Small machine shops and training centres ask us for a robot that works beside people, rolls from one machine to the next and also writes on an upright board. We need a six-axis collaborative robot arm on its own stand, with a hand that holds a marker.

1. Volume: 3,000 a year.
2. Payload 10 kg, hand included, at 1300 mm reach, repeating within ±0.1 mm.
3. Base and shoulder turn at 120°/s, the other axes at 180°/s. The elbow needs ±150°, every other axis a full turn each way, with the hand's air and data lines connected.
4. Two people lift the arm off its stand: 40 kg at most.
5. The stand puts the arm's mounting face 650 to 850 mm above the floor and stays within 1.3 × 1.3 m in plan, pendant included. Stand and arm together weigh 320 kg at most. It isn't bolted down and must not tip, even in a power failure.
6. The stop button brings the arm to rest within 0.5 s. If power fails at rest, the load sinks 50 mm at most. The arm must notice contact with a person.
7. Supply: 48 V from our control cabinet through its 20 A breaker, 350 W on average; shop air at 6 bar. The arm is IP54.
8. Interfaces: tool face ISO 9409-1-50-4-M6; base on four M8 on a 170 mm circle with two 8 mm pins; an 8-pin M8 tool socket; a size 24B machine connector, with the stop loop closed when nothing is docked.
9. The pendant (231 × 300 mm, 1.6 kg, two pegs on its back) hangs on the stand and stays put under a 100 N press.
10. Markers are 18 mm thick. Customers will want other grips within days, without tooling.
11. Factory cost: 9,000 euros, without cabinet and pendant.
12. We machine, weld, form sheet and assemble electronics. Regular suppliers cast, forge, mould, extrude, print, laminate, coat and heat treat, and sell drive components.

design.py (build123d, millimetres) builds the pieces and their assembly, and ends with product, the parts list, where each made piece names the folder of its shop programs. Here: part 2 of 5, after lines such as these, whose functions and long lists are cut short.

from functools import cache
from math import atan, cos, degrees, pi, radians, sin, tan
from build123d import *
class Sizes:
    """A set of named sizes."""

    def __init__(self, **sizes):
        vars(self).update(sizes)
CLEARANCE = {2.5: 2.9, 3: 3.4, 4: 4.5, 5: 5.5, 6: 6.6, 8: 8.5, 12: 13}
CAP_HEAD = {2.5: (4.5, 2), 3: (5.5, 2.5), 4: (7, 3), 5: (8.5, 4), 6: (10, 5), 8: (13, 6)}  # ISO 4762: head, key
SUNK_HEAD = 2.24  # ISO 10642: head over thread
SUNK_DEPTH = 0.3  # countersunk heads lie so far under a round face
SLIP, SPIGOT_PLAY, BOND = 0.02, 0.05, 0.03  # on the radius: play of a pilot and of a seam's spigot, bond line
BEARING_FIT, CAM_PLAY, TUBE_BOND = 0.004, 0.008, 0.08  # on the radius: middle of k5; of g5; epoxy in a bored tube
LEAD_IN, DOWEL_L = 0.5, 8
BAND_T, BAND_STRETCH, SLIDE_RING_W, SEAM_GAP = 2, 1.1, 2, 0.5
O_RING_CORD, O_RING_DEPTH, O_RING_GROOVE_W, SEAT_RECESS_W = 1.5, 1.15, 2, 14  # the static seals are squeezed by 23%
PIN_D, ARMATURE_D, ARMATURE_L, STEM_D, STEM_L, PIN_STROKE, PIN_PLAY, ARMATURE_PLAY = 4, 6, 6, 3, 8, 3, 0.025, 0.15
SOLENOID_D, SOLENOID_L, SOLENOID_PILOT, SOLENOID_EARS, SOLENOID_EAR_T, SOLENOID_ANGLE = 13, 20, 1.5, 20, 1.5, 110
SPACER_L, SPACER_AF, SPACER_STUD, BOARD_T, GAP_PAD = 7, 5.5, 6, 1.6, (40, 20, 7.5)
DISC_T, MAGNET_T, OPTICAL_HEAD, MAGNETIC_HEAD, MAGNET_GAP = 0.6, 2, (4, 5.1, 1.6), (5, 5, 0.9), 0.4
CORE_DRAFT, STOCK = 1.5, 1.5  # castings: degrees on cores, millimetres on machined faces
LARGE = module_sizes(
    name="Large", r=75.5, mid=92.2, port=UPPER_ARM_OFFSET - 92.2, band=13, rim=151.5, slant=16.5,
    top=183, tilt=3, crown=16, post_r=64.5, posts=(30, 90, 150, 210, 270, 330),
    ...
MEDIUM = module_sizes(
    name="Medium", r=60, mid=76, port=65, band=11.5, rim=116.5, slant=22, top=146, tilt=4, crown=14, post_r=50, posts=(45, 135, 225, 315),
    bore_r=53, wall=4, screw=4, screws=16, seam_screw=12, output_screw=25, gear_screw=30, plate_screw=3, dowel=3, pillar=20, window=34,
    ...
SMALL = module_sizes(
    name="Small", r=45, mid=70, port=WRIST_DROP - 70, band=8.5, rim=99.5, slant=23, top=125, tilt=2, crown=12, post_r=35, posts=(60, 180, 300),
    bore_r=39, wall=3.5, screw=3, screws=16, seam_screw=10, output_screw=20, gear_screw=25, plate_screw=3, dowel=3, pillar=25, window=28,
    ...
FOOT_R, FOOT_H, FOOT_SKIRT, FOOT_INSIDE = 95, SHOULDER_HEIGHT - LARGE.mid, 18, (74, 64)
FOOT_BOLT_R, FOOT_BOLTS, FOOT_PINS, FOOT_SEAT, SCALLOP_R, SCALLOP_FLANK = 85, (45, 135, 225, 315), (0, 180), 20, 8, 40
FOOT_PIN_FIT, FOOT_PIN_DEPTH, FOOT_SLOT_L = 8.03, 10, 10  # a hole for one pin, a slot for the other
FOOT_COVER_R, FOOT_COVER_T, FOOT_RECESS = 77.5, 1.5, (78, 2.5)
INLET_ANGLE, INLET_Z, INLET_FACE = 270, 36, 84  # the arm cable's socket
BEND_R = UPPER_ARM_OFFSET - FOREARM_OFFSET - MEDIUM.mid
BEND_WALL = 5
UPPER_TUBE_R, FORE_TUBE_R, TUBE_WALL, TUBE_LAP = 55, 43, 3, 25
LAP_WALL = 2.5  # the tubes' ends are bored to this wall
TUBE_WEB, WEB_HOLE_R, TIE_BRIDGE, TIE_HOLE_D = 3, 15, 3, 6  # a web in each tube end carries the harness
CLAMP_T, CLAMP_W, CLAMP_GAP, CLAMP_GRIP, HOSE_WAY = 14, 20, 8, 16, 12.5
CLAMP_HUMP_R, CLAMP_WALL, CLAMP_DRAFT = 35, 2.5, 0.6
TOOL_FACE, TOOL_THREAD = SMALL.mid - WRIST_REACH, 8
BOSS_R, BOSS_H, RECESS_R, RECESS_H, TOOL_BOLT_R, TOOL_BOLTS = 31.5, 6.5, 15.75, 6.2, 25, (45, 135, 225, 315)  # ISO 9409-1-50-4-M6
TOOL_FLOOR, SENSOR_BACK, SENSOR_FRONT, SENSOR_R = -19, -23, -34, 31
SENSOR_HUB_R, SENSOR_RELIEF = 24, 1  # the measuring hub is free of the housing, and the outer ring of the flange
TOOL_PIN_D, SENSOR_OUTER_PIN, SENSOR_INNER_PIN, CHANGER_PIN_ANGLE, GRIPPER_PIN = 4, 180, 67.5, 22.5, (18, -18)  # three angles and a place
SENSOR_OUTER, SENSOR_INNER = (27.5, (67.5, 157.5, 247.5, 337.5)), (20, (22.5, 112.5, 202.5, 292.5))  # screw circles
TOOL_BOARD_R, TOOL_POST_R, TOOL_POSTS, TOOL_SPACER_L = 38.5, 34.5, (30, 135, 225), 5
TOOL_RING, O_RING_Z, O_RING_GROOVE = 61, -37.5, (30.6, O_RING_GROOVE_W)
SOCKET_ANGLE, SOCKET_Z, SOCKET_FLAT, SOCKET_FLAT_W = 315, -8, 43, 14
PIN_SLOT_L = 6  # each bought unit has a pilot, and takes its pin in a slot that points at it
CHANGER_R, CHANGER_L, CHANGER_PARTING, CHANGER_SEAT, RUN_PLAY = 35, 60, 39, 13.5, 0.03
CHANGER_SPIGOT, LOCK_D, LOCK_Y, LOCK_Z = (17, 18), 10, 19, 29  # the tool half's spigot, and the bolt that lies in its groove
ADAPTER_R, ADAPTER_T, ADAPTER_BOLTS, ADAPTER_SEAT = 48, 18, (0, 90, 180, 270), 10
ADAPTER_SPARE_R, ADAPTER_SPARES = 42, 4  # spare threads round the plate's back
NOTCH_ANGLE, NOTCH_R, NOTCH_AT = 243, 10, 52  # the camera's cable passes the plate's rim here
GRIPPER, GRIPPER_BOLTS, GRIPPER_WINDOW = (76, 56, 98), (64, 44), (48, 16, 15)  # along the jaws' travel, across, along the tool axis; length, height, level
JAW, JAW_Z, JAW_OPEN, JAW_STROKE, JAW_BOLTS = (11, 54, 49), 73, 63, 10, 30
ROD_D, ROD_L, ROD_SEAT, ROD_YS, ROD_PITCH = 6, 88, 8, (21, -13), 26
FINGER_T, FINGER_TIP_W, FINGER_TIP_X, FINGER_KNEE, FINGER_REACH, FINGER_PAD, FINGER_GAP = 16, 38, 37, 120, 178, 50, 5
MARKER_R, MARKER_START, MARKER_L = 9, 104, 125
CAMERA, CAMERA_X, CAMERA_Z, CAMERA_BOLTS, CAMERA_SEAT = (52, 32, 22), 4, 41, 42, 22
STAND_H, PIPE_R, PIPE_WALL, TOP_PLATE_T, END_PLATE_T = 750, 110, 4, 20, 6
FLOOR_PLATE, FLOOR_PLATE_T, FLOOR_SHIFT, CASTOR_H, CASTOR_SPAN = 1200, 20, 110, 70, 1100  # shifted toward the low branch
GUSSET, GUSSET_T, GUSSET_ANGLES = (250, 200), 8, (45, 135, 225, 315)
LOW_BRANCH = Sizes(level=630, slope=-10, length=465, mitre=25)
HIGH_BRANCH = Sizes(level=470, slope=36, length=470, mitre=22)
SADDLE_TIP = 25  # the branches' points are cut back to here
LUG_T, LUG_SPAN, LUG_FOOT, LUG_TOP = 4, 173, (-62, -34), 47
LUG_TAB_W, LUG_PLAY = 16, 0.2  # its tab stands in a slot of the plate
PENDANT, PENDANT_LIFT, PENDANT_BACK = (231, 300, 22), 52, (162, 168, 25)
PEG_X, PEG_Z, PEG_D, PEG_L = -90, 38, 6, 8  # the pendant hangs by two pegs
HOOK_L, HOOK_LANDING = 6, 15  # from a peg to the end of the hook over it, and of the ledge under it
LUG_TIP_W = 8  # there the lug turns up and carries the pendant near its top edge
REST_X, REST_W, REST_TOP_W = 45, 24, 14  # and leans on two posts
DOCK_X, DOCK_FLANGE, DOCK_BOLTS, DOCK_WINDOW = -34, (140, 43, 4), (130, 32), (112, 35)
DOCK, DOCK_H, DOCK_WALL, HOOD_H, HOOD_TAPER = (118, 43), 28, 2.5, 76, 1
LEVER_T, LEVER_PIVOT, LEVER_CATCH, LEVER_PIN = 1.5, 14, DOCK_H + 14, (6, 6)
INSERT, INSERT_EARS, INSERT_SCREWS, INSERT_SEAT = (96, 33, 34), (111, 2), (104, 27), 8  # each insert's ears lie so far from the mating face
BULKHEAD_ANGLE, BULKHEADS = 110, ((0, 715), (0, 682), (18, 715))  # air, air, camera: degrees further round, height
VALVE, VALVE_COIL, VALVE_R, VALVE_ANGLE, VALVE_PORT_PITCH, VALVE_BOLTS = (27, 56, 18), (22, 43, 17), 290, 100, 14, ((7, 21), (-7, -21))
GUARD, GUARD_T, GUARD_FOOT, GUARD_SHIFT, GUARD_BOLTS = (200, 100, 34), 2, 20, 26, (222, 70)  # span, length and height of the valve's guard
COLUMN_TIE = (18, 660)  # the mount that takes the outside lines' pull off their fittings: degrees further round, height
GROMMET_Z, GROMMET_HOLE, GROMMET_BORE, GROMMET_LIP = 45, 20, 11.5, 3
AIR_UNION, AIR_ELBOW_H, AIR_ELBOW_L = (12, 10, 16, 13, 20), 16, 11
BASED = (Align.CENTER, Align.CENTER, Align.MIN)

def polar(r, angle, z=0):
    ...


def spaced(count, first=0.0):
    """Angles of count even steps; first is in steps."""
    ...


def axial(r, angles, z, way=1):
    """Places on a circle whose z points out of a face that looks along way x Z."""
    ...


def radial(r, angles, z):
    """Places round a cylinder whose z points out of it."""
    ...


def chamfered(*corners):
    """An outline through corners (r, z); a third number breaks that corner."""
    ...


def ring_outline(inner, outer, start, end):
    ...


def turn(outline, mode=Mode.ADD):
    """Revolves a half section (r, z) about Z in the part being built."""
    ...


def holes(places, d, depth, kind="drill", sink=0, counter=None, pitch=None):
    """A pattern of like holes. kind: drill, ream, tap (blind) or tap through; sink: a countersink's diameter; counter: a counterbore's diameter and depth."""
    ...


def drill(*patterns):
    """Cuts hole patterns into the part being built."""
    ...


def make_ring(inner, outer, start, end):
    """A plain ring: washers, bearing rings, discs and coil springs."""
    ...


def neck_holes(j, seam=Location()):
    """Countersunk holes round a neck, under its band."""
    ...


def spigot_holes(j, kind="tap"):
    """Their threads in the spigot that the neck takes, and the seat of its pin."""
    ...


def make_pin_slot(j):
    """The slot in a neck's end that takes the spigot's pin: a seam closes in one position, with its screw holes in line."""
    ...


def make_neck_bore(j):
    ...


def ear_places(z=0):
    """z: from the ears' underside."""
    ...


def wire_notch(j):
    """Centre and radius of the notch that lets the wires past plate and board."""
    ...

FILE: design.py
@cache
def make_solenoid():
    """Its coil and its conical pole are left off."""
    with BuildPart() as solenoid:
        with BuildSketch(Plane.XY.offset(SOLENOID_PILOT)):
            SlotCenterToCenter(SOLENOID_EARS, 6, rotation=90)
        extrude(amount=SOLENOID_EAR_T)
        turn(chamfered((0, 0), (SOLENOID_D / 2 - SLIP, 0, 0.3), (SOLENOID_D / 2 - SLIP, SOLENOID_L), (0, SOLENOID_L)))
        Cylinder(ARMATURE_D / 2, PIN_STROKE + ARMATURE_L + STEM_L, align=BASED, mode=Mode.SUBTRACT)
        drill(holes(ear_places(SOLENOID_EAR_T), CLEARANCE[2.5], SOLENOID_EAR_T))
    return solenoid.part


# ================================================================ motor encoder and drive board
def disc_hub_outline(j):
    """A cap on the shaft's end face."""
    start, top, pilot_r = j.disc - 1.2, j.shaft_end + 0.8, j.shaft_r + 1.5 - BOND
    return chamfered((j.shaft_r + BOND, start, 0.2), (j.shaft_r + 4, start), (j.shaft_r + 4, j.disc), (pilot_r, j.disc), (pilot_r, top, 0.3),
                     (j.tube_r + 0.5, top), (j.tube_r + 0.5, j.shaft_end), (j.shaft_r + BOND, j.shaft_end))


@cache
def make_disc_hub(j):
    with BuildPart() as hub:
        turn(disc_hub_outline(j))
    return hub.part


def make_code_disc(j):
    return make_ring(j.shaft_r + 1.5, j.disc_r, j.disc, j.disc + DISC_T)


# Middles of the sockets on the drive boards: bus by the side port, bus by the cable tube, motor, brake
SOCKETS = {LARGE: Sizes(port=(20, 46), tube=(-47, -2), motor=(-5, -42), brake=(-35, 28)),
           MEDIUM: Sizes(port=(8, 37), tube=(-37, -2), motor=(-4, -37), brake=(-30, 22)),
           SMALL: Sizes(port=(-6, -26), tube=(-25, 12), motor=(21, 15.5), brake=(5, 28))}
# The bus by its plugs' pins, and the amps of the breaker or fuse before it: as far as the elbow, and beyond
TRUNK = Sizes(pins=("+48V",) * 4 + ("RUN", "A") + ("GND",) * 4 + ("-", "B"), fuse=20)
BRANCH = Sizes(pins=("+48V",) * 2 + ("RUN", "A") + ("GND",) * 2 + ("-", "B"), fuse=10)
TOOL_BUS = ("+48V", "GND", "A", "B")
WRIST_FEED, TOOL_FEED, TOOL_FEED_PIN, TOOL_FUSE = "+48V_WRISTS", "+48V_TOOL", 7, 1.5
DRIVE_FEED = "+12V_DRIVE"  # gate drivers and solenoid, behind the monitor's switch
COOLED = (LARGE, MEDIUM)  # a gap pad takes their bridges' 4 W into the bearing plate


def gap_pad_place(j):
    return Pos(0, SOCKETS[j].motor[1], j.deck)


@cache
def make_gap_pad():
    """Drawn free: the board presses it by 0.5, and the transistors sink into it."""
    with BuildPart() as pad:
        Box(*GAP_PAD, align=BASED)
    return pad.part


def optical_head_place(j):
    return Pos(0, 2.5 - j.disc_r, j.board - OPTICAL_HEAD[2])


def magnetic_head_places(j):
    """The controller's head and the monitor's, midway between the ring's two tracks."""
    return [Pos(polar(j.head_r, angle, j.board_top)) for angle in j.heads]


@cache
def make_read_head(size):
    with BuildPart() as head:
        Box(*size, align=BASED)
    return head.part


@cache
def make_drive_board(j):
    centre, radius = wire_notch(j)
    with BuildPart() as board:
        with BuildSketch():
            Circle(j.board_r)
            Circle(j.tube_r + 1, mode=Mode.SUBTRACT)
            with Locations((centre - 2, 0)):
                Circle(radius, mode=Mode.SUBTRACT)
            with Locations(polar(j.pin_r, SOLENOID_ANGLE)):
                Circle(SOLENOID_D / 2 + 1, mode=Mode.SUBTRACT)
        extrude(amount=BOARD_T)
        drill(holes(axial(j.post_r, j.posts, BOARD_T), 3.2, BOARD_T))
        if j is LARGE:  # for the pegs of its motor socket
            drill(holes([Pos(*SOCKETS[j].motor) * Pos(2.3, side * 10.9, BOARD_T) for side in (1, -1)], 3, BOARD_T))
    return board.part


# ================================================================ foot, tubes and elbow
def foot_outline():
    j, top = LARGE, FOOT_H + LARGE.band
    return chamfered((FOOT_INSIDE[0], FOOT_RECESS[1]), FOOT_RECESS, (FOOT_RECESS[0], 0, LEAD_IN), (FOOT_R, 0, 1),
                     (FOOT_R, FOOT_SKIRT), (j.r - 0.2, FOOT_H), (j.neck_r, FOOT_H), (j.neck_r, top), (j.bore_r, top, LEAD_IN),
                     (j.bore_r, FOOT_H - 1), (FOOT_INSIDE[1], FOOT_H - 1), (FOOT_INSIDE[1], FOOT_H - 6), (FOOT_INSIDE[0], FOOT_H - 36))


def scallop_corners():
    """The V that opens outward from a bolt of the foot; its point is rounded about the bolt."""
    point, mouth = FOOT_BOLT_R - SCALLOP_R / sin(radians(SCALLOP_FLANK)), FOOT_R + 5
    half = (mouth - point) * tan(radians(SCALLOP_FLANK))
    return [(mouth, half), (point, 0), (mouth, -half)]


INLET_PLACE = radial(INLET_FACE, (INLET_ANGLE,), INLET_Z)[0]
INLET_SPOT_D = 38  # takes a 25 mm socket spanner


def foot_holes():
    return [holes(axial(FOOT_BOLT_R, FOOT_BOLTS, 0, -1), CLEARANCE[8], FOOT_SEAT),
            holes(axial(FOOT_BOLT_R, FOOT_PINS[:1], 0, -1), FOOT_PIN_FIT, FOOT_PIN_DEPTH, "ream"),
            holes([INLET_PLACE], 20, INLET_FACE - FOOT_INSIDE[0] + 2, "tap through", pitch=1.5),
            neck_holes(LARGE, Pos(0, 0, FOOT_H))]


@cache
def make_foot():
    slot = Pos(0, 0, FOOT_H) * make_pin_slot(LARGE)
    with BuildPart() as foot:
        turn(foot_outline())
        add(slot, mode=Mode.SUBTRACT)
        with BuildSketch(*[Plane(Rot(0, 0, a) * Pos(0, 0, FOOT_SEAT)) for a in FOOT_BOLTS]) as scallop:
            Polygon(*scallop_corners(), align=None)
            fillet(scallop.vertices().sort_by(Axis.X)[0], SCALLOP_R)
        extrude(amount=FOOT_H, mode=Mode.SUBTRACT)
        with Locations(INLET_PLACE):
            Cylinder(INLET_SPOT_D / 2, FOOT_R - INLET_FACE, align=BASED, mode=Mode.SUBTRACT)
        with BuildSketch(Plane(polar(FOOT_BOLT_R, FOOT_PINS[1]))):
            SlotOverall(FOOT_SLOT_L, FOOT_PIN_FIT)
        extrude(amount=FOOT_PIN_DEPTH, mode=Mode.SUBTRACT)
        drill(*foot_holes())
    return foot.part


@cache
def make_foot_cover():
    """Shuts the arm from below; it is bedded in sealant."""
    with BuildPart() as cover:
        Cylinder(FOOT_COVER_R, FOOT_COVER_T, align=BASED)
    return cover.part


def tube_end_outline(end):
    j, top, plug_r = end.joint, end.length + TUBE_LAP, end.tube_r - LAP_WALL - TUBE_BOND
    mouth_r = j.neck_r - j.seam_screw - 0.5
    waist_r = min(mouth_r, plug_r - 5)
    inside = [(waist_r, end.length - 2), (mouth_r, j.band)] if waist_r < mouth_r else []
    return chamfered((mouth_r, 0, LEAD_IN), (j.bore_r - SPIGOT_PLAY, 0, LEAD_IN), (j.bore_r - SPIGOT_PLAY, j.band),
                     (j.r - 0.2, j.band), (j.r - 0.2, j.band + end.collar), (end.tube_r, end.length),
                     (plug_r, end.length), (plug_r, top, 1), (WEB_HOLE_R, top, 1), (WEB_HOLE_R, top - TUBE_WEB, 1), (waist_r, top - TUBE_WEB), *inside)


def lock_screw_places(r, z):
    """Two screws lock each bonded tube end."""
    return radial(r, (90, 270), z)


LOCK_SCREW_Z = 8  # from the tube's end


def tube_end_holes(end):
    return [holes([Pos(0, WEB_HOLE_R + TIE_BRIDGE + TIE_HOLE_D / 2, end.length + TUBE_LAP)], TIE_HOLE_D, TUBE_WEB),
            holes(lock_screw_places(end.tube_r - LAP_WALL - TUBE_BOND, end.length + LOCK_SCREW_Z), 3, 8.5, "tap through"),
            *spigot_holes(end.joint, "tap through")]


@cache
def make_tube_end(end):
    with BuildPart() as fitting:
        turn(tube_end_outline(end))
        drill(*tube_end_holes(end))
    return fitting.part


def arm_tube_holes(r, length):
    places = lock_screw_places(r, LOCK_SCREW_Z) + lock_screw_places(r, length - LOCK_SCREW_Z)
    return [holes(places, 3.2, TUBE_WALL + 1, sink=SUNK_HEAD * 3 + 2 * SUNK_DEPTH)]


def arm_tube_outline(r, length):
    seat, bore, deep = r - LAP_WALL, r - TUBE_WALL, TUBE_LAP + 1
    return chamfered((seat, 0, LEAD_IN), (r, 0), (r, length), (seat, length, LEAD_IN), (seat, length - deep), (bore, length - deep - 1), (bore, deep + 1), (seat, deep))


@cache
def make_arm_tube(r, length):
    with BuildPart() as tube:
        turn(arm_tube_outline(r, length))
        drill(*arm_tube_holes(r, length))
    return tube.part


BEND_SEAMS = (Location(), Location(Plane((BEND_R, 0, -BEND_R), (0, 0, 1), (1, 0, 0))))  # toward the elbow joint, toward the forearm


@cache
def bend_body(r, neck_r, neck):
    """A quarter turn of radius r between two necks."""
    with BuildPart() as body:
        with BuildSketch():
            Circle(r)
        revolve(axis=Axis((BEND_R, 0, 0), (0, -1, 0)), revolution_arc=90)
        with Locations(*BEND_SEAMS):
            Cylinder(neck_r, neck, align=BASED)
    return body.part


@cache
def bend_room(neck):
    """The bend's hollow as cast: it narrows toward both necks."""
    j = MEDIUM
    wide, narrow = j.r - 0.2 - BEND_WALL, j.bore_r - STOCK
    with BuildPart() as room:
        for step, r in zip(range(0, 91, 15), (narrow, wide - 0.8, wide, wide, wide, wide - 0.8, narrow)):
            with BuildSketch(Plane(Pos(BEND_R, 0, 0) * Rot(0, -step, 0) * Pos(-BEND_R, 0, 0))):
                Circle(r)
        loft()
        with Locations(*BEND_SEAMS):
            Cylinder(narrow, neck, align=BASED)
    return room.part


def bend_holes():
    return [neck_holes(MEDIUM, seam) for seam in BEND_SEAMS]


@cache
def make_elbow_bend():
    j = MEDIUM
    body, room, bore = bend_body(j.r - 0.2, j.neck_r, j.band), bend_room(j.band), make_neck_bore(j)
    with BuildPart() as bend:
        add(body)
        add(room, mode=Mode.SUBTRACT)
        with Locations(*BEND_SEAMS):
            add(bore, mode=Mode.SUBTRACT)
        drill(*bend_holes())
    return bend.part


def hose_way_r(tube_r):
    return tube_r + HOSE_WAY / 2 + 1


def clamp_screw_y(tube_r):
    return tube_r + CLAMP_T / 2 - 1


@cache
def clamp_outside(tube_r):
    """Half of a clamp as a solid: the lines pass at +x; the pockets at its ends take a screw's head, or a nut by its flats."""
    screw_y = clamp_screw_y(tube_r)
    with BuildPart() as half:
        with BuildSketch():
            Circle(tube_r + CLAMP_T)
            with Locations((tube_r + HOSE_WAY + 4 - CLAMP_HUMP_R, 0)):
                Circle(CLAMP_HUMP_R)
        extrude(amount=CLAMP_W / 2, both=True)
        chamfer(half.edges().filter_by(Plane.XY), 2)
        with BuildSketch(Plane.YZ.offset(CLAMP_GAP / 2)):
            Rectangle(3 * tube_r, CLAMP_W)
        extrude(amount=2 * tube_r, taper=CLAMP_DRAFT, mode=Mode.INTERSECT)
        with BuildSketch(Plane.YZ.offset(CLAMP_GRIP / 2)):
            with Locations((screw_y, 0), (-screw_y, 0)):
                Circle(CLEARANCE[4] / 2 + 0.15)
        extrude(amount=-CLAMP_GRIP / 2, taper=1, mode=Mode.SUBTRACT)
        with BuildSketch(Plane.YZ.offset(CLAMP_GRIP / 2 + 40)):
            with Locations((screw_y + 6, 0), (-screw_y - 6, 0)):
                RectangleRounded(20.2, CLAMP_W - 2 * CLAMP_WALL - 1, 1.5)
        extrude(amount=-40, taper=CLAMP_DRAFT, mode=Mode.SUBTRACT)
    return half.part


@cache
def clamp_inside(tube_r):
    """The room for tube and lines, and the pockets that core the clamp out."""
    start, end = HOSE_WAY / 2 + 2, clamp_screw_y(tube_r) - 6
    with BuildPart() as room:
        with BuildSketch(Plane.YZ):
            with Locations(((start + end) / 2, 0), (-(start + end) / 2, 0)):
                RectangleRounded(end - start, CLAMP_W - 2 * CLAMP_WALL, 1.5)
        extrude(amount=tube_r + CLAMP_T, taper=CLAMP_DRAFT)
        Cylinder(tube_r + CLAMP_T - CLAMP_WALL, CLAMP_W, mode=Mode.INTERSECT)
        with BuildSketch():
            Circle(tube_r)
            with Locations((hose_way_r(tube_r), 0)):
                Circle(HOSE_WAY / 2)
                Polygon((0, HOSE_WAY / 2), (-10, HOSE_WAY / 2 + 0.6), (-10, -HOSE_WAY / 2 - 0.6), (0, -HOSE_WAY / 2), align=None)
        extrude(amount=CLAMP_W, both=True)
    return room.part


@cache
def make_hose_clamp(tube_r):
    outside, inside = clamp_outside(tube_r), clamp_inside(tube_r)
    with BuildPart() as half:
        add(outside)
        add(inside, mode=Mode.SUBTRACT)
    return half.part


# ================================================================ tool end
def tool_housing_outline():
    j, front, relief_r, relief = SMALL, TOOL_FACE + BOSS_H, SENSOR_HUB_R + SENSOR_RELIEF, SENSOR_BACK + SENSOR_RELIEF
    return chamfered((BOSS_R + 0.3, front, LEAD_IN), (j.r - 0.2, front, 2), (j.r - 0.2, 0, 0.3),
                     (j.neck_r, 0), (j.neck_r, j.band), (j.bore_r, j.band, LEAD_IN), (j.bore_r, TOOL_FLOOR),
                     (8, TOOL_FLOOR, LEAD_IN), (8, relief, LEAD_IN), (relief_r, relief), (relief_r, SENSOR_BACK), (SENSOR_R + SLIP, SENSOR_BACK),
                     (SENSOR_R + SLIP, SENSOR_BACK - 3), (BOSS_R + 0.3, SENSOR_BACK - 4))


SOCKET_PLACE = radial(SOCKET_FLAT, (SOCKET_ANGLE,), SOCKET_Z)[0]


def outer_pin_place(z, way=1):
    return axial(SENSOR_OUTER[0], (SENSOR_OUTER_PIN,), z, way)


def inner_pin_place(z, way=1):
    return axial(SENSOR_INNER[0], (SENSOR_INNER_PIN,), z, way)


def tool_housing_holes():
    return [holes(outer_pin_place(TOOL_FLOOR), TOOL_PIN_D - 0.02, TOOL_FLOOR - SENSOR_BACK, "ream"),
            holes(axial(*SENSOR_OUTER, TOOL_FLOOR), CLEARANCE[4], TOOL_FLOOR - SENSOR_BACK),
            holes(axial(TOOL_POST_R, TOOL_POSTS, TOOL_FLOOR), 3, 7, "tap"),
            holes([SOCKET_PLACE], 8, 5, "tap through", pitch=0.5),
            neck_holes(SMALL)]


@cache
def make_tool_housing():
    slot = make_pin_slot(SMALL)
    with BuildPart() as housing:
        turn(tool_housing_outline())
        add(slot, mode=Mode.SUBTRACT)
        with Locations(SOCKET_PLACE):
            Box(SOCKET_FLAT_W, 40, 5, align=BASED, mode=Mode.SUBTRACT)
        drill(*tool_housing_holes())
    return housing.part


def pin_slots(*places):
    """Cuts slots for the pins into the part being built; each points at the axis."""
    for place in places:
        with BuildSketch(Plane(place.position, (place.position.X, place.position.Y, 0), Plane(place).z_dir)) as slot:
            SlotOverall(PIN_SLOT_L, TOOL_PIN_D + 0.02)
        extrude(slot.sketch, -DOWEL_L / 2 - 0.5, mode=Mode.SUBTRACT)


SENSOR_THREADS = holes(axial(*SENSOR_OUTER, SENSOR_BACK), 4, 8)
SENSOR_SEAT = SENSOR_FRONT + 6


@cache
def make_force_sensor():
    """Six-axis force and torque sensor between housing and flange."""
    with BuildPart() as sensor:
        turn([(0, SENSOR_FRONT - 1), (10 - SLIP, SENSOR_FRONT - 1), (10 - SLIP, SENSOR_FRONT), (SENSOR_HUB_R, SENSOR_FRONT),
              (SENSOR_HUB_R, SENSOR_FRONT + SENSOR_RELIEF), (SENSOR_R, SENSOR_FRONT + SENSOR_RELIEF), (SENSOR_R, SENSOR_BACK), (0, SENSOR_BACK)])
        pin_slots(*outer_pin_place(SENSOR_BACK), *inner_pin_place(SENSOR_FRONT, -1))
        drill(SENSOR_THREADS, holes(axial(*SENSOR_INNER, SENSOR_BACK), CLEARANCE[4], SENSOR_BACK - SENSOR_FRONT, counter=(7.5, SENSOR_BACK - SENSOR_SEAT)))
    return sensor.part


def tool_flange_outline():
    return chamfered((0, TOOL_FACE + RECESS_H), (RECESS_R, TOOL_FACE + RECESS_H),
                     (RECESS_R, TOOL_FACE, LEAD_IN), (BOSS_R, TOOL_FACE, LEAD_IN), (BOSS_R, SENSOR_FRONT, 0.3),
                     (10, SENSOR_FRONT, 0.3), (10, SENSOR_FRONT - 1.5), (0, SENSOR_FRONT - 1.5))


def o_ring_groove():
    return O_RING_GROOVE[0], O_RING_Z - O_RING_GROOVE[1] / 2, O_RING_Z + O_RING_GROOVE[1] / 2


def tool_flange_holes():
    return [holes(axial(TOOL_BOLT_R, TOOL_BOLTS, TOOL_FACE, -1), 6, TOOL_THREAD, "tap"),
            holes(axial(TOOL_BOLT_R, (0,), TOOL_FACE, -1), 6, RECESS_H, "ream"),
            holes(axial(*SENSOR_INNER, SENSOR_FRONT), 4, 7.2, "tap"),
            holes(inner_pin_place(SENSOR_FRONT), TOOL_PIN_D - 0.02, DOWEL_L / 2, "ream")]


@cache
def make_tool_flange():
    """Its face follows ISO 9409-1-50-4-M6."""
    floor, start, end = o_ring_groove()
    with BuildPart() as flange:
        turn(tool_flange_outline())
        turn(ring_outline(floor, BOSS_R + 1, start, end), Mode.SUBTRACT)
        drill(*tool_flange_holes())
    return flange.part


@cache
def make_o_ring(bore):
    """Drawn free."""
    with BuildPart() as ring:
        Torus((bore + O_RING_CORD) / 2, O_RING_CORD / 2)
    return ring.part


TOOL_SOCKETS = Sizes(bus=(-29, 0), sensor=(0, 22), tool=(-6, -24))  # middles of the sockets on the tool board
BOARD_TIE_X, BOARD_TIE_D = -12, 3  # two holes leave a bridge in that board, to which the tool lead is tied


@cache
def make_tool_board():
    with BuildPart() as board:
        with BuildSketch():
            Circle(TOOL_BOARD_R)
            Circle(6, mode=Mode.SUBTRACT)
            with Locations(polar(TOOL_BOARD_R + 2, SOCKET_ANGLE)):
                Circle(9, mode=Mode.SUBTRACT)
        extrude(amount=BOARD_T)
        drill(holes(axial(TOOL_POST_R, TOOL_POSTS, BOARD_T), 3.2, BOARD_T),
              holes([Pos(BOARD_TIE_X, side * (TIE_BRIDGE + BOARD_TIE_D) / 2, BOARD_T) for side in (1, -1)], BOARD_TIE_D, BOARD_T))
    return board.part


@cache
def make_panel_fitting(thread, thread_l, flats, nose, nose_l):
    """A socket or hose fitting that is screwed into a wall: thread below z = 0, hexagon and nose above."""
    with BuildPart() as fitting:
        with BuildSketch():
            RegularPolygon(flats / 2, 6, major_radius=False)
        extrude(amount=flats / 5)
        turn(chamfered((0, -thread_l), (thread / 2, -thread_l), (thread / 2, 0), (nose / 2, 1), (nose / 2, nose_l, 0.4),
                       (nose / 2 - 1.2, nose_l), (nose / 2 - 1.2, nose_l - 1), (0, nose_l - 1)))
    return fitting.part


@cache
def make_air_elbow():
    """Swivel elbow M5: its hose leaves along -y."""
    with BuildPart() as elbow:
        with BuildSketch():
            RegularPolygon(4, 6, major_radius=False)
        extrude(amount=6)
        turn(chamfered((0, -4), (2.5, -4), (2.5, 6), (4.8, 6), (4.8, AIR_ELBOW_H + 5, 2), (0, AIR_ELBOW_H + 5)))
        with Locations(Pos(0, 0, AIR_ELBOW_H) * Rot(90, 0, 0)):
            Cylinder(4.5, AIR_ELBOW_L, align=BASED)
    return elbow.part


PLUG_H, PLUG_L, PLUG_THREAD = 14, 24, 5


@cache
def make_angled_plug():
    """M8 plug: it goes onto its socket along -z, and the cable leaves along +x."""
    with BuildPart() as plug:
        turn(chamfered((4, -PLUG_THREAD), (5.5, -PLUG_THREAD), (5.5, PLUG_H + 5.5, 2), (0, PLUG_H + 5.5), (0, 0), (4, 0)))
        with Locations(Pos(0, 0, PLUG_H) * Rot(0, 90, 0)):
            Cone(5, 3.5, PLUG_L, align=BASED)
    return plug.part


# ================================================================ gripper; z runs from each piece's back toward the work
TOOL_HALF_SEAT = CHANGER_L - 10
BLOCK_W, BLOCK_FOOT, BLOCK_TOP, BLOCK_L, BLOCK_SCREWS = 38, 29, 52, 15, (22, 45)  # the two contact blocks; pitch and level of the screws
LOCK_PLACE = Location(Plane((-30, LOCK_Y, LOCK_Z), (0, -1, 0), (-1, 0, 0)))  # under the bolt's head
LOCK_L, LOCK_HEAD, LOCK_LEVER = 54, (14, 8), (16, 9, 2.5)
TIE_MOUNT, TIE_MOUNT_PLACE = (20, 12, 11), radial(CHANGER_R - 1, (15,), 14)[0]  # under the changer, where the outside lines are tied
TIE_SLOT, TIE_SLOT_X, TIE_SCREW_X, TIE_SCREW_SEAT = (5.5, 2), -5, 5, 4
TIE_THREAD = holes([TIE_MOUNT_PLACE * Pos(TIE_SCREW_X, 0)], 4, 7)
ON_FOOT = (Align.CENTER, Align.MIN, Align.MIN)


def changer_pin_place(z, way=1):
    """The pin that clocks the gripper plate."""
    return axial(TOOL_BOLT_R, (CHANGER_PIN_ANGLE,), z, way)


def lock_bore():
    """Cuts the way of the locking bolt through the part being built."""
    with Locations(LOCK_PLACE):
        Hole(LOCK_D / 2 + RUN_PLAY, LOCK_L + 1)


@cache
def make_changer():
    """The robot's half: it is screwed to the tool flange, and takes the tool half's spigot."""
    socket_r, floor = CHANGER_SPIGOT[0] + RUN_PLAY, CHANGER_PARTING - CHANGER_SPIGOT[1] - 0.5
    with BuildPart() as changer:
        turn(chamfered((0, -4), (RECESS_R - SLIP, -4, 1), (RECESS_R - SLIP, 0), (CHANGER_R, 0, 1), (CHANGER_R, CHANGER_PARTING, 1.5),
                       (socket_r, CHANGER_PARTING, 1), (socket_r, floor), (0, floor)))
        with Locations((-TOOL_BOLT_R, 0, -4)):
            Cylinder(3 - SLIP, 4, align=BASED)
        chamfer(changer.edges().group_by(Axis.Z)[0].sort_by(SortBy.LENGTH)[0], 0.8)
        with Locations((0, BLOCK_FOOT, 0)):
            Box(BLOCK_W, BLOCK_TOP, CHANGER_PARTING, align=ON_FOOT, mode=Mode.SUBTRACT)
        with Locations(LOCK_PLACE):
            Cylinder(LOCK_HEAD[0] / 2 + 1, LOCK_HEAD[1], align=BASED, mode=Mode.SUBTRACT)
        lock_bore()
        with Locations(TIE_MOUNT_PLACE):
            Box(*TIE_MOUNT, align=BASED, mode=Mode.SUBTRACT)
        drill(TIE_THREAD, holes(axial(TOOL_BOLT_R, TOOL_BOLTS, CHANGER_PARTING), CLEARANCE[6], CHANGER_PARTING, counter=(11, CHANGER_PARTING - CHANGER_SEAT)))
    return changer.part


@cache
def make_changer_tool_half():
    """It stays on the gripper plate. The bolt lies in a groove across its spigot, and so holds and clocks it."""
    spigot_r, tip = CHANGER_SPIGOT[0], CHANGER_PARTING - CHANGER_SPIGOT[1]
    with BuildPart() as half:
        turn(chamfered((10, tip), (spigot_r, tip, 1), (spigot_r, CHANGER_PARTING), (CHANGER_R, CHANGER_PARTING, 1.5), (CHANGER_R, CHANGER_L, 1),
                       (RECESS_R, CHANGER_L, LEAD_IN), (RECESS_R, CHANGER_L - 5), (10, CHANGER_L - 5)))
        with BuildSketch(Plane.XY.offset(CHANGER_PARTING + SEAM_GAP)) as block:
            with Locations((0, BLOCK_FOOT - 2)):
                Rectangle(BLOCK_W - 2, BLOCK_TOP - BLOCK_FOOT, align=ON_FOOT[:2])
            fillet(block.vertices().group_by(Axis.Y)[-1], 2)
        extrude(amount=CHANGER_L - CHANGER_PARTING - 2)
        lock_bore()
        pin_slots(*changer_pin_place(CHANGER_L))
        drill(holes(axial(TOOL_BOLT_R, ADAPTER_BOLTS, CHANGER_PARTING, -1), CLEARANCE[6], CHANGER_L - CHANGER_PARTING,
                    counter=(11, TOOL_HALF_SEAT - CHANGER_PARTING)))
    return half.part


@cache
def make_changer_block():
    """The bright contact block of the robot's half: a foot along its side, and a head with two sunk screws."""
    back = CHANGER_PARTING - BLOCK_L
    with BuildPart() as block:
        with BuildSketch(Plane.YZ):
            Polygon((BLOCK_FOOT, 1), (CHANGER_R + 1, 1), (CHANGER_R + 5, back), (BLOCK_TOP, back), (BLOCK_TOP, CHANGER_PARTING), (BLOCK_FOOT, CHANGER_PARTING), align=None)
        extrude(amount=BLOCK_W / 2, both=True)
        chamfer(block.faces().sort_by(Axis.Y)[-1].edges(), 1.5)
        with BuildSketch(Plane.XY.offset(back)):
            with Locations(*[(side * BLOCK_SCREWS[0] / 2, BLOCK_SCREWS[1]) for side in (1, -1)]):
                Circle(CAP_HEAD[3][0] / 2 + 0.75)
                Circle(CAP_HEAD[3][0] / 2, mode=Mode.SUBTRACT)
                RegularPolygon(CAP_HEAD[3][1] / 2, 6, major_radius=False)
        extrude(amount=2, mode=Mode.SUBTRACT)
    return block.part

@cache
def make_changer_catch():
    """The locking bolt, with the lever that lies folded over the changer; the ball detent that keeps it there is left out."""
    (head_d, head_h), (lever_l, lever_w, lever_t) = LOCK_HEAD, LOCK_LEVER
    with BuildPart() as catch:
        turn(chamfered((0, -LOCK_L), (LOCK_D / 2, -LOCK_L, 1), (LOCK_D / 2, 0), (head_d / 2, 0), (head_d / 2, head_h, 1), (0, head_h)))
        with BuildSketch(Plane.XY.offset(head_h - 0.5)):
            SlotCenterPoint((lever_l / 2, 0), (lever_l, 0), lever_w)
        extrude(amount=-lever_t)
    return catch.part


@cache
def make_tie_mount():
    """A cable tie goes under the bridge at one end; the screw is sunk in the other."""
    with BuildPart() as mount:
        Box(*TIE_MOUNT, align=BASED)
        chamfer(mount.faces().sort_by(Axis.Z)[-1].edges(), 1)
        with Locations((TIE_SLOT_X, 0, TIE_MOUNT[2] - 2 * TIE_SLOT[1])):
            Box(TIE_SLOT[0], TIE_MOUNT[1], TIE_SLOT[1], align=BASED, mode=Mode.SUBTRACT)
        drill(holes([Pos(TIE_SCREW_X, 0, TIE_MOUNT[2])], CLEARANCE[4], TIE_MOUNT[2], counter=(7.5, TIE_MOUNT[2] - TIE_SCREW_SEAT)))
    return mount.part


def gripper_bolt_places(z):
    """Their screws come from behind."""
    return [Pos(x * GRIPPER_BOLTS[0] / 2, y * GRIPPER_BOLTS[1] / 2, z) * Rot(180, 0, 0) for x in (1, -1) for y in (1, -1)]


def adapter_outline():
    return chamfered((10, -3, LEAD_IN), (RECESS_R - SLIP, -3, LEAD_IN), (RECESS_R - SLIP, 0),
                     (ADAPTER_R, 0, 2), (ADAPTER_R, ADAPTER_T, 1), (10, ADAPTER_T, LEAD_IN))


def adapter_holes():
    return [holes(axial(TOOL_BOLT_R, ADAPTER_BOLTS, 0, -1), 6, 12, "tap"),
            holes(gripper_bolt_places(0), CLEARANCE[5], ADAPTER_T, counter=(9.5, ADAPTER_T - ADAPTER_SEAT)),
            holes([Pos(*GRIPPER_PIN, ADAPTER_T)], TOOL_PIN_D - 0.02, DOWEL_L / 2, "ream"),
            holes(changer_pin_place(0, -1), TOOL_PIN_D - 0.02, DOWEL_L / 2, "ream"),
            holes(axial(ADAPTER_SPARE_R, spaced(ADAPTER_SPARES), 0, -1), 4, 8, "tap")]


@cache
def make_adapter():
    with BuildPart() as adapter:
        turn(adapter_outline())
        with Locations(polar(NOTCH_AT, NOTCH_ANGLE)):
            Cylinder(NOTCH_R, ADAPTER_T, align=BASED, mode=Mode.SUBTRACT)
        drill(*adapter_holes())
    return adapter.part


RODS = [(y, JAW_Z + side * ROD_PITCH / 2) for y in ROD_YS for side in (1, -1)]  # one jaw's piston rods and guide rods: y, z
ROD_PLACES = [Location(Plane((JAW_OPEN + ROD_SEAT, y, z), (0, 1, 0), (-1, 0, 0))) for y, z in RODS]
CAMERA_PLACE = Location(Plane((CAMERA_X, GRIPPER[1] / 2, CAMERA_Z), (1, 0, 0), (0, 1, 0)))
CAMERA_THREADS = holes([CAMERA_PLACE * Pos(side * CAMERA_BOLTS / 2, 0) for side in (1, -1)], 4, 10)
AIR_PORTS = holes([Location(Plane((GRIPPER[0] / 2, y, 34), (0, 1, 0), (1, 0, 0))) for y in (12, -6)], 5, 5)
GRIPPER_THREADS = holes(gripper_bolt_places(0), 5, 12)
SENSOR_SLOT, SIDE_SLOTS, FRONT_SLOTS, FRONT_STEP = (4, 3), (68, 89), (-6, 6), (8, 4)  # slots for jaw sensors: width, depth; levels; places; the front's rebates
PORT_PLUG_D, PORT_PLUG_H, PORT_PLUG_SEAT = 8, 4, 2
PORT_PLUGS = [Location(Plane((x, side * (GRIPPER[1] / 2 - PORT_PLUG_SEAT), 79), (1, 0, 0), (0, side, 0))) for side in (1, -1) for x in (-26, 26)]
PORT_THREADS = holes([at * Pos(0, 0, PORT_PLUG_SEAT) for at in PORT_PLUGS], PORT_PLUG_D, PORT_PLUG_SEAT, pitch=1)


@cache
def make_gripper_body():
    """A slotted profile with the bores of eight rods, on two legs with a window between them."""
    (length, width, front), (slot_w, slot_depth) = GRIPPER, SENSOR_SLOT
    with BuildPart() as body:
        with BuildSketch(Plane.YZ):
            Rectangle(width, front, align=(Align.CENTER, Align.MIN))
            with Locations(*[(side * width / 2, z) for side in (1, -1) for z in SIDE_SLOTS]):
                Rectangle(2 * slot_depth, slot_w, mode=Mode.SUBTRACT)
            with Locations(*[(y, front) for y in FRONT_SLOTS]):
                Rectangle(slot_w, 2 * slot_depth, mode=Mode.SUBTRACT)
            with Locations(*RODS, *[(-y, z) for y, z in RODS]):
                Circle(ROD_D / 2 + RUN_PLAY, mode=Mode.SUBTRACT)
        extrude(amount=length / 2, both=True)
        with BuildSketch(Plane.XZ):
            with Locations((0, GRIPPER_WINDOW[2])):
                RectangleRounded(*GRIPPER_WINDOW[:2], 5)
            with GridLocations(length, 0, 2, 1), Locations((0, front)):
                Rectangle(2 * FRONT_STEP[0], 2 * FRONT_STEP[1])
        extrude(amount=width, both=True, mode=Mode.SUBTRACT)
        with Locations((0, 0, -2)):
            Cylinder(10 - SLIP, 2, align=BASED)
        with Locations(*PORT_PLUGS):
            Cylinder(PORT_PLUG_D / 2, PORT_PLUG_H, align=BASED, mode=Mode.SUBTRACT)
        pin_slots(Pos(*GRIPPER_PIN) * Rot(0, 180, 0))
        drill(CAMERA_THREADS, AIR_PORTS, GRIPPER_THREADS)
    return body.part


@cache
def make_port_plug():
    """It shuts a spare air port of the gripper."""
    with BuildPart() as plug:
        turn(chamfered((0, 0), (PORT_PLUG_D / 2, 0), (PORT_PLUG_D / 2, PORT_PLUG_H, 0.5), (0, PORT_PLUG_H)))
        with BuildSketch(Plane.XY.offset(PORT_PLUG_H)):
            RegularPolygon(1.5, 6, major_radius=False)
        extrude(amount=-2, mode=Mode.SUBTRACT)
    return plug.part


def jaw_bolt_places(x):
    return [Location(Plane((x, 0, JAW_Z + side * JAW_BOLTS / 2), (0, 1, 0), (1, 0, 0))) for side in (1, -1)]


JAW_BACK = JAW_OPEN + JAW[0]
JAW_THREADS = holes(jaw_bolt_places(JAW_BACK), 6, JAW[0])
FINGER_SEAT = JAW_BACK + 6


@cache
def make_jaw():
    with BuildPart() as jaw:
        with Locations((JAW_OPEN + JAW[0] / 2, 0, JAW_Z)):
            Box(*JAW)
        chamfer(jaw.edges().filter_by(Axis.X), 1)
        with Locations(*ROD_PLACES):
            Cylinder(ROD_D / 2, ROD_SEAT, align=BASED, mode=Mode.SUBTRACT)
        drill(JAW_THREADS)
    return jaw.part


@cache
def make_finger():
    """Reaches from the jaw round the gripper's front to the marker, which lies in a groove of its pad."""
    back, heel, pad, half, taper = JAW_BACK + FINGER_T, JAW_Z - JAW[2] / 2, FINGER_REACH - FINGER_PAD, JAW[1] / 2, FINGER_KNEE - 16
    with BuildPart() as finger:
        with BuildSketch(Plane.XZ):
            Polygon((JAW_BACK, heel), (back - 9, heel), (back, heel + 14), (back, FINGER_KNEE), (FINGER_TIP_X, FINGER_REACH),
                    (FINGER_GAP, FINGER_REACH), (FINGER_GAP, pad), (JAW_BACK - 18, pad), (JAW_BACK, pad - 18), align=None)
        extrude(amount=half, both=True)
        with BuildSketch(Plane.YZ):
            Polygon((half, 0), (half, taper), (FINGER_TIP_W / 2, FINGER_REACH), (-FINGER_TIP_W / 2, FINGER_REACH), (-half, taper), (-half, 0), align=None)
        extrude(amount=back, mode=Mode.INTERSECT)
        chamfer([e for e in finger.edges() if abs(e.center().Y) > 1 and e.center().X > FINGER_GAP + 1 and abs(e.center().Z - taper) > 0.1], 2)
        Cylinder(MARKER_R, FINGER_REACH, align=BASED, mode=Mode.SUBTRACT)
        drill(holes(jaw_bolt_places(back), CLEARANCE[6], FINGER_T, counter=(11, back - FINGER_SEAT)))
    return finger.part


@cache
def make_marker():
    with BuildPart() as marker:
        turn(chamfered((0, 0), (MARKER_R, 0, 1), (MARKER_R, MARKER_L - 50), (0, MARKER_L - 50)))
    return marker.part


@cache
def make_marker_nose():
    with BuildPart() as nose:
        turn([(0, MARKER_L - 50), (MARKER_R - 1, MARKER_L - 50), (MARKER_R - 1, MARKER_L - 28),
              (4, MARKER_L - 18), (4, MARKER_L - 9), (2.5, MARKER_L - 9), (1, MARKER_L), (0, MARKER_L)])
    return nose.part


CAMERA_SOCKETS = [Location(Plane((x, CAMERA[2] / 2, CAMERA[1] - 10), (1, 0, 0), (0, 1, 0))) for x in (12, -5)]  # Ethernet; supply and signals
LENS_PLACE = Location(Plane((0, -CAMERA[2] / 2, CAMERA[1] / 2), (1, 0, 0), (0, -1, 0)))
LAMP, LENS_R, LENS_L, LENS_RIBS, LENS_RIB_PITCH = (40, 28, 18), 13, 48, 4, 6
LAMP_SCREWS = [LENS_PLACE * Pos(side * 8, LAMP[1] / 2 - PORT_PLUG_SEAT, LAMP[2] / 2) * Rot(-90, 0, 0) for side in (1, -1)]


@cache
def make_camera():
    """It lies on the gripper's side: z out of that side. Along -y follow its lamp and the ribbed hood of its lens."""
    with BuildPart() as camera:
        Box(CAMERA[0], CAMERA[2], CAMERA[1], align=BASED)
        fillet(camera.edges().filter_by(Axis.Y), 4)
        with BuildSketch(Plane(LENS_PLACE)):
            RectangleRounded(*LAMP[:2], 5)
        extrude(amount=LAMP[2])
        with Locations(LENS_PLACE):
            Cylinder(LENS_R - 1.5, LENS_L, align=BASED)
            with Locations(*[(0, 0, LENS_L - k * LENS_RIB_PITCH) for k in range(LENS_RIBS)]):
                Cylinder(LENS_R, LENS_RIB_PITCH / 2, align=(Align.CENTER, Align.CENTER, Align.MAX))
            with Locations((0, 0, LENS_L)):
                Hole(LENS_R - 3.5, 8)
        with Locations(*LAMP_SCREWS):
            Cylinder(PORT_PLUG_D / 2, PORT_PLUG_H, align=BASED, mode=Mode.SUBTRACT)
        with Locations(*CAMERA_SOCKETS):
            Cylinder(4, 9, align=BASED)
        drill(holes([Pos(side * CAMERA_BOLTS / 2, 0, CAMERA[1]) for side in (1, -1)], CLEARANCE[4], CAMERA[1], counter=(7.5, CAMERA[1] - CAMERA_SEAT)))
    return camera.part


# ================================================================ stand; the low branch points along +x
COLUMN_FOOT = CASTOR_H + FLOOR_PLATE_T
COLUMN_L = STAND_H - TOP_PLATE_T - COLUMN_FOOT
CASTOR_PLACES = [Pos(FLOOR_SHIFT + x * CASTOR_SPAN / 2, y * CASTOR_SPAN / 2) * Rot(0, 0, 90 - 90 * x) for x in (1, -1) for y in (1, -1)]
GUSSET_PLACES = [Rot(0, 0, a) * Pos(PIPE_R, GUSSET_T / 2) * Rot(90, 0, 0) for a in GUSSET_ANGLES]  # on the floor plate's top
BULKHEAD_PLACES = [radial(PIPE_R, (BULKHEAD_ANGLE + turn_by,), level - COLUMN_FOOT)[0] for turn_by, level in BULKHEADS]
GROMMET_PLACE = radial(PIPE_R, (BULKHEAD_ANGLE,), GROMMET_Z)[0]
DOCK_GROMMET_PLACE = radial(PIPE_R - PIPE_WALL - 0.5, (0,), LOW_BRANCH.level - COLUMN_FOOT)[0] * Rot(0, 180, 0)  # in the low branch's vent, from inside the column
COLUMN_TIE_PLACE = radial(PIPE_R, (BULKHEAD_ANGLE + COLUMN_TIE[0],), COLUMN_TIE[1] - COLUMN_FOOT)[0]
VALVE_PLACE = Rot(0, 0, VALVE_ANGLE) * Pos(VALVE_R, 0, 0)  # on the floor plate's top
GUARD_PLACE = VALVE_PLACE * Rot(0, 0, 90) * Pos(GUARD_SHIFT, 0)


def valve_bolt_places(z):
    return [Pos(x, y, z) for x, y in VALVE_BOLTS]


def valve_ports(side, *steps):
    return [Location(Plane((side * VALVE[0] / 2, k * VALVE_PORT_PITCH, VALVE[2] / 2), (0, 0, 1), (side, 0, 0))) for k in steps]


HOSE_PORTS, EXHAUST_PORTS = valve_ports(-1, 0.6, -0.6) + valve_ports(1, 0), valve_ports(1, 1, -1)  # open, shut, supply
VALVE_THREADS = holes(HOSE_PORTS + EXHAUST_PORTS, 5, 5)


def floor_plate_holes():
    return [holes([VALVE_PLACE * at for at in valve_bolt_places(FLOOR_PLATE_T)], 3, 9, "tap"),
            holes([GUARD_PLACE * at for at in corner_places(GUARD_BOLTS, FLOOR_PLATE_T)], 4, 9, "tap"),
            holes([at * Pos(0, 0, FLOOR_PLATE_T) for at in CASTOR_PLACES], CLEARANCE[12], FLOOR_PLATE_T)]


@cache
def make_valve():
    """The gripper's 5/2 valve with its coil."""
    with BuildPart() as valve:
        Box(*VALVE, align=BASED)
        with Locations((0, (VALVE[1] + VALVE_COIL[1]) / 2, VALVE[2] / 2)):
            Box(*VALVE_COIL)
        drill(VALVE_THREADS, holes(valve_bolt_places(VALVE[2]), CLEARANCE[3], VALVE[2]))
    return valve.part


@cache
def make_valve_guard():
    """A bent bridge that keeps feet off the valve; hoses and cables pass its open ends."""
    (span, length, height), t = GUARD, GUARD_T
    side, toe = span / 2, span / 2 + GUARD_FOOT
    with BuildPart() as guard:
        with BuildSketch(Plane.XZ):
            half = Polygon((0, height - t), (side - t, height - t), (side - t, 0), (toe, 0), (toe, t), (side, t), (side, height), (0, height), align=None)
            mirror(half, Plane.YZ)
        extrude(amount=length / 2, both=True)
        for radius, corners in ((t, ((side - t, height - t), (side, t))), (2 * t, ((side - t, 0), (side, height)))):
            fillet([e for e in guard.edges().filter_by(Axis.Y) if (round(abs(e.center().X)), round(e.center().Z)) in corners], radius)
        drill(holes(corner_places(GUARD_BOLTS, t), CLEARANCE[4], t))
    return guard.part


@cache
def make_grommet():
    bore, groove, lip, back = GROMMET_BORE / 2, GROMMET_HOLE / 2, GROMMET_HOLE / 2 + GROMMET_LIP, -PIPE_WALL - 0.5
    with BuildPart() as grommet:
        turn(chamfered((bore, back - GROMMET_LIP, 1), (groove - 1, back - GROMMET_LIP), (groove + GROMMET_LIP / 2, back),
                       (groove, back), (groove, 0), (lip, 0), (lip, GROMMET_LIP, 1), (bore, GROMMET_LIP, 1)))
    return grommet.part


@cache
def make_floor_plate():
    with BuildPart() as plate:
        with BuildSketch():
            with Locations((FLOOR_SHIFT, 0)):
                RectangleRounded(FLOOR_PLATE, FLOOR_PLATE, (FLOOR_PLATE - CASTOR_SPAN) / 2)
            Circle(60, mode=Mode.SUBTRACT)
        extrude(amount=FLOOR_PLATE_T)
        drill(*floor_plate_holes())
    return plate.part


@cache
def make_gusset():
    """Its heel is cut away for the column's weld."""
    (reach, height), nose, heel = GUSSET, 15, 12
    with BuildPart() as gusset:
        with BuildSketch():
            Polygon((heel, 0), (reach, 0), (reach, nose), (nose, height), (0, height), (0, heel), align=None)
        extrude(amount=GUSSET_T)
    return gusset.part


def column_holes():
    vents = radial(PIPE_R, (0,), LOW_BRANCH.level - COLUMN_FOOT) + radial(PIPE_R, (180,), HIGH_BRANCH.level + 80 - COLUMN_FOOT)
    return [holes(BULKHEAD_PLACES, 12, PIPE_WALL + 1, "tap through", pitch=1), holes([*vents, GROMMET_PLACE], GROMMET_HOLE, PIPE_WALL + 2),
            holes([COLUMN_TIE_PLACE * Pos(TIE_SCREW_X, 0)], 4, PIPE_WALL + 1, "tap through")]


@cache
def make_column():
    with BuildPart() as column:
        turn(ring_outline(PIPE_R - PIPE_WALL, PIPE_R, 0, COLUMN_L))
        drill(*column_holes())
    return column.part


def top_plate_outline():
    plug_r = PIPE_R - PIPE_WALL - 0.5
    return chamfered((60, -3, 1), (plug_r, -3, 1), (plug_r, 0), (PIPE_R, 0), (PIPE_R, TOP_PLATE_T, 2), (60, TOP_PLATE_T, 1))


def top_plate_holes():
    return [holes(axial(FOOT_BOLT_R, FOOT_BOLTS, TOP_PLATE_T), 8, TOP_PLATE_T + 3, "tap through"),
            holes(axial(FOOT_BOLT_R, FOOT_PINS, TOP_PLATE_T), 7.98, 12, "ream")]


@cache
def make_top_plate():
    with BuildPart() as plate:
        turn(top_plate_outline())
        drill(*top_plate_holes())
    return plate.part


def branch_end(b):
    """The end face of a branch, whose own x runs along it from the column's axis."""
    return Pos(b.length, 0, 0) * Rot(0, 90 - b.mitre, 0)


@cache
def make_branch(b):
    with BuildPart() as branch:
        with BuildSketch(Plane.YZ.offset(-PIPE_R)):
            Circle(PIPE_R)
            Circle(PIPE_R - PIPE_WALL, mode=Mode.SUBTRACT)
        extrude(amount=b.length + 2 * PIPE_R)
        split(bisect_by=Plane(branch_end(b)), keep=Keep.BOTTOM)
        split(bisect_by=Plane(Rot(0, b.slope, 0) * Location(Plane.YZ.offset(SADDLE_TIP))))
        Cylinder(PIPE_R, 6 * PIPE_R, rotation=(0, b.slope, 180), mode=Mode.SUBTRACT)
    return branch.part


DOCK_PLACE = Pos(DOCK_X, 0, END_PLATE_T)


def corner_places(pitches, z):
    return [Pos(x * pitches[0] / 2, y * pitches[1] / 2, z) for x in (1, -1) for y in (1, -1)]


def end_plate_holes(b):
    return [holes([DOCK_PLACE * at for at in corner_places(DOCK_BOLTS, 0)], 4, END_PLATE_T, "tap through")] if b is LOW_BRANCH else []


@cache
def make_end_plate(b):
    with BuildPart() as plate:
        with BuildSketch():
            Ellipse(PIPE_R / cos(radians(b.mitre)), PIPE_R)
            if b is HIGH_BRANCH:
                with Locations(*[(x, side * LUG_SPAN / 2) for x in (sum(LUG_FOOT) / 2, REST_X) for side in (1, -1)]):
                    Rectangle(LUG_TAB_W + 2 * LUG_PLAY, LUG_T + 2 * LUG_PLAY, mode=Mode.SUBTRACT)
            else:
                with Locations((DOCK_X, 0)):
                    RectangleRounded(*DOCK_WINDOW, 3, mode=Mode.SUBTRACT)
        extrude(amount=END_PLATE_T)
        drill(*end_plate_holes(b))
    return plate.part


def plate_tab(middle):
    """The corners of a tab that stands in a slot of the pendant plate."""
    near, far, tip = middle - LUG_TAB_W / 2, middle + LUG_TAB_W / 2, 1 - END_PLATE_T
    return [(near, 0), (near, tip), (far, tip), (far, 0)]


@cache
def make_pendant_lug():
    """A horn that leans toward the pendant's top edge and carries it there on an upturned tip. The peg drops in behind the tip, just clear of the ledge,
    and slides down the slope under the hook, which holds it down when the screen is pressed; the pendant is pushed up the slope to lift it off."""
    (near, far), ledge, hook, end = LUG_FOOT, PEG_Z - PEG_D / 2 - LUG_PLAY, PEG_Z + PEG_D / 2 + 2 * LUG_PLAY, PEG_X + PEG_D / 2
    tip = PEG_X - HOOK_LANDING
    with BuildPart() as lug:
        with BuildSketch() as outline:
            Polygon((near, 0), *plate_tab((near + far) / 2), (far, 0), (far - 14, LUG_TOP - 12), (PEG_X + 20, LUG_TOP),
                    (PEG_X - HOOK_L, LUG_TOP), (PEG_X - HOOK_L, hook + 1.5), (PEG_X - HOOK_L + 2.5, hook), (end, hook), (end, ledge),
                    (tip, ledge), (tip, PENDANT_LIFT), (tip - LUG_TIP_W, PENDANT_LIFT), (tip - LUG_TIP_W, ledge - 4), align=None)
            fillet(outline.vertices().filter_by(lambda v: abs(v.X - end) < 0.01), 2)
        extrude(amount=LUG_T)
    return lug.part


@cache
def make_pendant_rest():
    with BuildPart() as rest:
        with BuildSketch() as outline:
            Polygon((REST_X - REST_W / 2, 0), *plate_tab(REST_X), (REST_X + REST_W / 2, 0),
                    (REST_X + REST_TOP_W / 2, PENDANT_LIFT), (REST_X - REST_TOP_W / 2, PENDANT_LIFT), align=None)
            fillet(outline.vertices().group_by(Axis.Y)[-1], 3)
        extrude(amount=LUG_T)
    return rest.part


LUG_PLACES = [Pos(0, (side * LUG_SPAN + LUG_T) / 2) * Rot(90, 0, 0) for side in (1, -1)]  # on the end plate's face
PEG_PLACES = [Location(Plane((PEG_X, side * PENDANT_BACK[1] / 2, PEG_Z), (1, 0, 0), (0, side, 0))) for side in (1, -1)]
SCREEN, STOP_BUTTON_AT = (165, 262, 1), (-92, 0, PENDANT_LIFT + PENDANT[2])
BACK_END, PENDANT_SEAM, USB_COVER, USB_Y = 60, 14, (34, 11), -45
FREEDRIVE_PLACE, BUTTON_D = Pos(4 - PENDANT[0] / 2, 32, PENDANT_LIFT + 6) * Rot(0, -115, 0), 14
POWER_PLACE = Pos(STOP_BUTTON_AT) * Pos(0, -45, -4)
SHELL_SCREWS, SHELL_RECESS = (68, 3, 230), (6.5, 2.5)  # pitch, count a side and span of the back shell's screws; their recesses
STRAP_POCKET, STRAP_Y = (14, 9), 118  # the pocket with the eye for a carrying strap


@cache
def make_pendant():
    """Teach pendant; its top edge is toward -x, and z = 0 is the face that its lugs stand on."""
    with BuildPart() as pendant:
        with BuildSketch(Plane.XY.offset(PENDANT_LIFT)):
            RectangleRounded(*PENDANT[:2], 24)
        extrude(amount=PENDANT[2])
        fillet(pendant.edges().filter_by(Plane.XY), 7)
        with BuildSketch(Plane.XY.offset(PENDANT_LIFT)):
            with Locations((BACK_END - PENDANT_BACK[0] / 2, 0)):
                RectangleRounded(*PENDANT_BACK[:2], 6)
        extrude(amount=-PENDANT_BACK[2])
        chamfer(pendant.edges().group_by(Axis.Z)[0], 5)
        with BuildSketch(Plane.XY.offset(PENDANT_LIFT + PENDANT_SEAM)):  # the seam between front frame and back shell
            RectangleRounded(*PENDANT[:2], 24)
            RectangleRounded(PENDANT[0] - 2, PENDANT[1] - 2, 23, mode=Mode.SUBTRACT)
        extrude(amount=0.8, mode=Mode.SUBTRACT)
        with BuildSketch(Plane.YZ.offset(-PENDANT[0] / 2)):  # the gap round the USB socket's flap
            with Locations((USB_Y, PENDANT_LIFT + 7.5)):
                RectangleRounded(*USB_COVER, 2)
                RectangleRounded(USB_COVER[0] - 1.6, USB_COVER[1] - 1.6, 1.2, mode=Mode.SUBTRACT)
        extrude(amount=3, mode=Mode.SUBTRACT)
        with Locations((14, 0, PENDANT_LIFT + PENDANT[2] - SCREEN[2])):
            Box(*SCREEN, align=BASED, mode=Mode.SUBTRACT)
        with Locations(FREEDRIVE_PLACE, POWER_PLACE):
            Cylinder(BUTTON_D / 2, 10, align=BASED, mode=Mode.SUBTRACT)
        with Locations(Plane.YZ.offset(-PENDANT[0] / 2) * Pos(STRAP_Y, PENDANT_LIFT + 8)):
            Box(*STRAP_POCKET, 4, align=BASED, mode=Mode.SUBTRACT)
            Cylinder(2, 10, align=BASED, mode=Mode.SUBTRACT)
        with BuildSketch(Plane.XY.offset(PENDANT_LIFT)):
            with GridLocations(SHELL_SCREWS[0], SHELL_SCREWS[2], SHELL_SCREWS[1], 2):
                Circle(SHELL_RECESS[0] / 2)
        extrude(amount=SHELL_RECESS[1], mode=Mode.SUBTRACT)
        with BuildSketch(Plane.XY.offset(PENDANT_LIFT + SHELL_RECESS[1])):  # the screws' heads
            with GridLocations(SHELL_SCREWS[0], SHELL_SCREWS[2], SHELL_SCREWS[1], 2):
                Circle(CAP_HEAD[3][0] / 2)
                RegularPolygon(CAP_HEAD[3][1] / 2, 6, major_radius=False, mode=Mode.SUBTRACT)
        extrude(amount=0.5 - SHELL_RECESS[1])
        with Locations(*PEG_PLACES):
            Cylinder(PEG_D / 2, PEG_L, align=BASED)
            with Locations((0, 0, PEG_L - 3)):
                Cylinder(PEG_D, 3, align=BASED)
    return pendant.part


@cache
def make_round_button():
    with BuildPart() as button:
        turn(chamfered((0, 0), (BUTTON_D / 2, 0), (BUTTON_D / 2, 5.5, 1), (0, 5.5)))
    return button.part


@cache
def make_pendant_screen():
    with BuildPart() as screen:
        with Locations((14, 0, PENDANT_LIFT + PENDANT[2] - SCREEN[2])):
            Box(*SCREEN, align=BASED)
    return screen.part


@cache
def make_stop_button():
    with BuildPart() as button:
        turn(chamfered((0, 0), (11, 0), (11, 7), (16, 7), (15, 22, 2), (0, 22)))
    return button.part


MATING = [Pos(0, 0, DOCK_H), Pos(0, 0, DOCK_H) * Rot(180, 0, 0)]  # the two inserts' faces: the socket's, and the hood's
INSERT_THREADS = [holes([face * at for at in corner_places(INSERT_SCREWS, -INSERT_SEAT - INSERT_EARS[1])], 3, 8) for face in MATING]


def insert_ledges(k):
    """Adds the two ledges that carry an insert's ears to the part being built."""
    with BuildSketch(Plane(MATING[k] * Pos(0, 0, -INSERT_SEAT - INSERT_EARS[1]))) as ledges:
        Rectangle(DOCK[0] - DOCK_WALL - 2, DOCK[1] - DOCK_WALL - 2)
        Rectangle(INSERT[0] + 1, DOCK[1], mode=Mode.SUBTRACT)
    extrude(ledges.sketch, -10)
    drill(INSERT_THREADS[k])


def lever_pins(z):
    """Adds a pin at each end to the part being built."""
    with Locations(*radial(DOCK[0] / 2 - 1, (0, 180), z)):
        Cylinder(LEVER_PIN[0] / 2, LEVER_PIN[1], align=BASED)
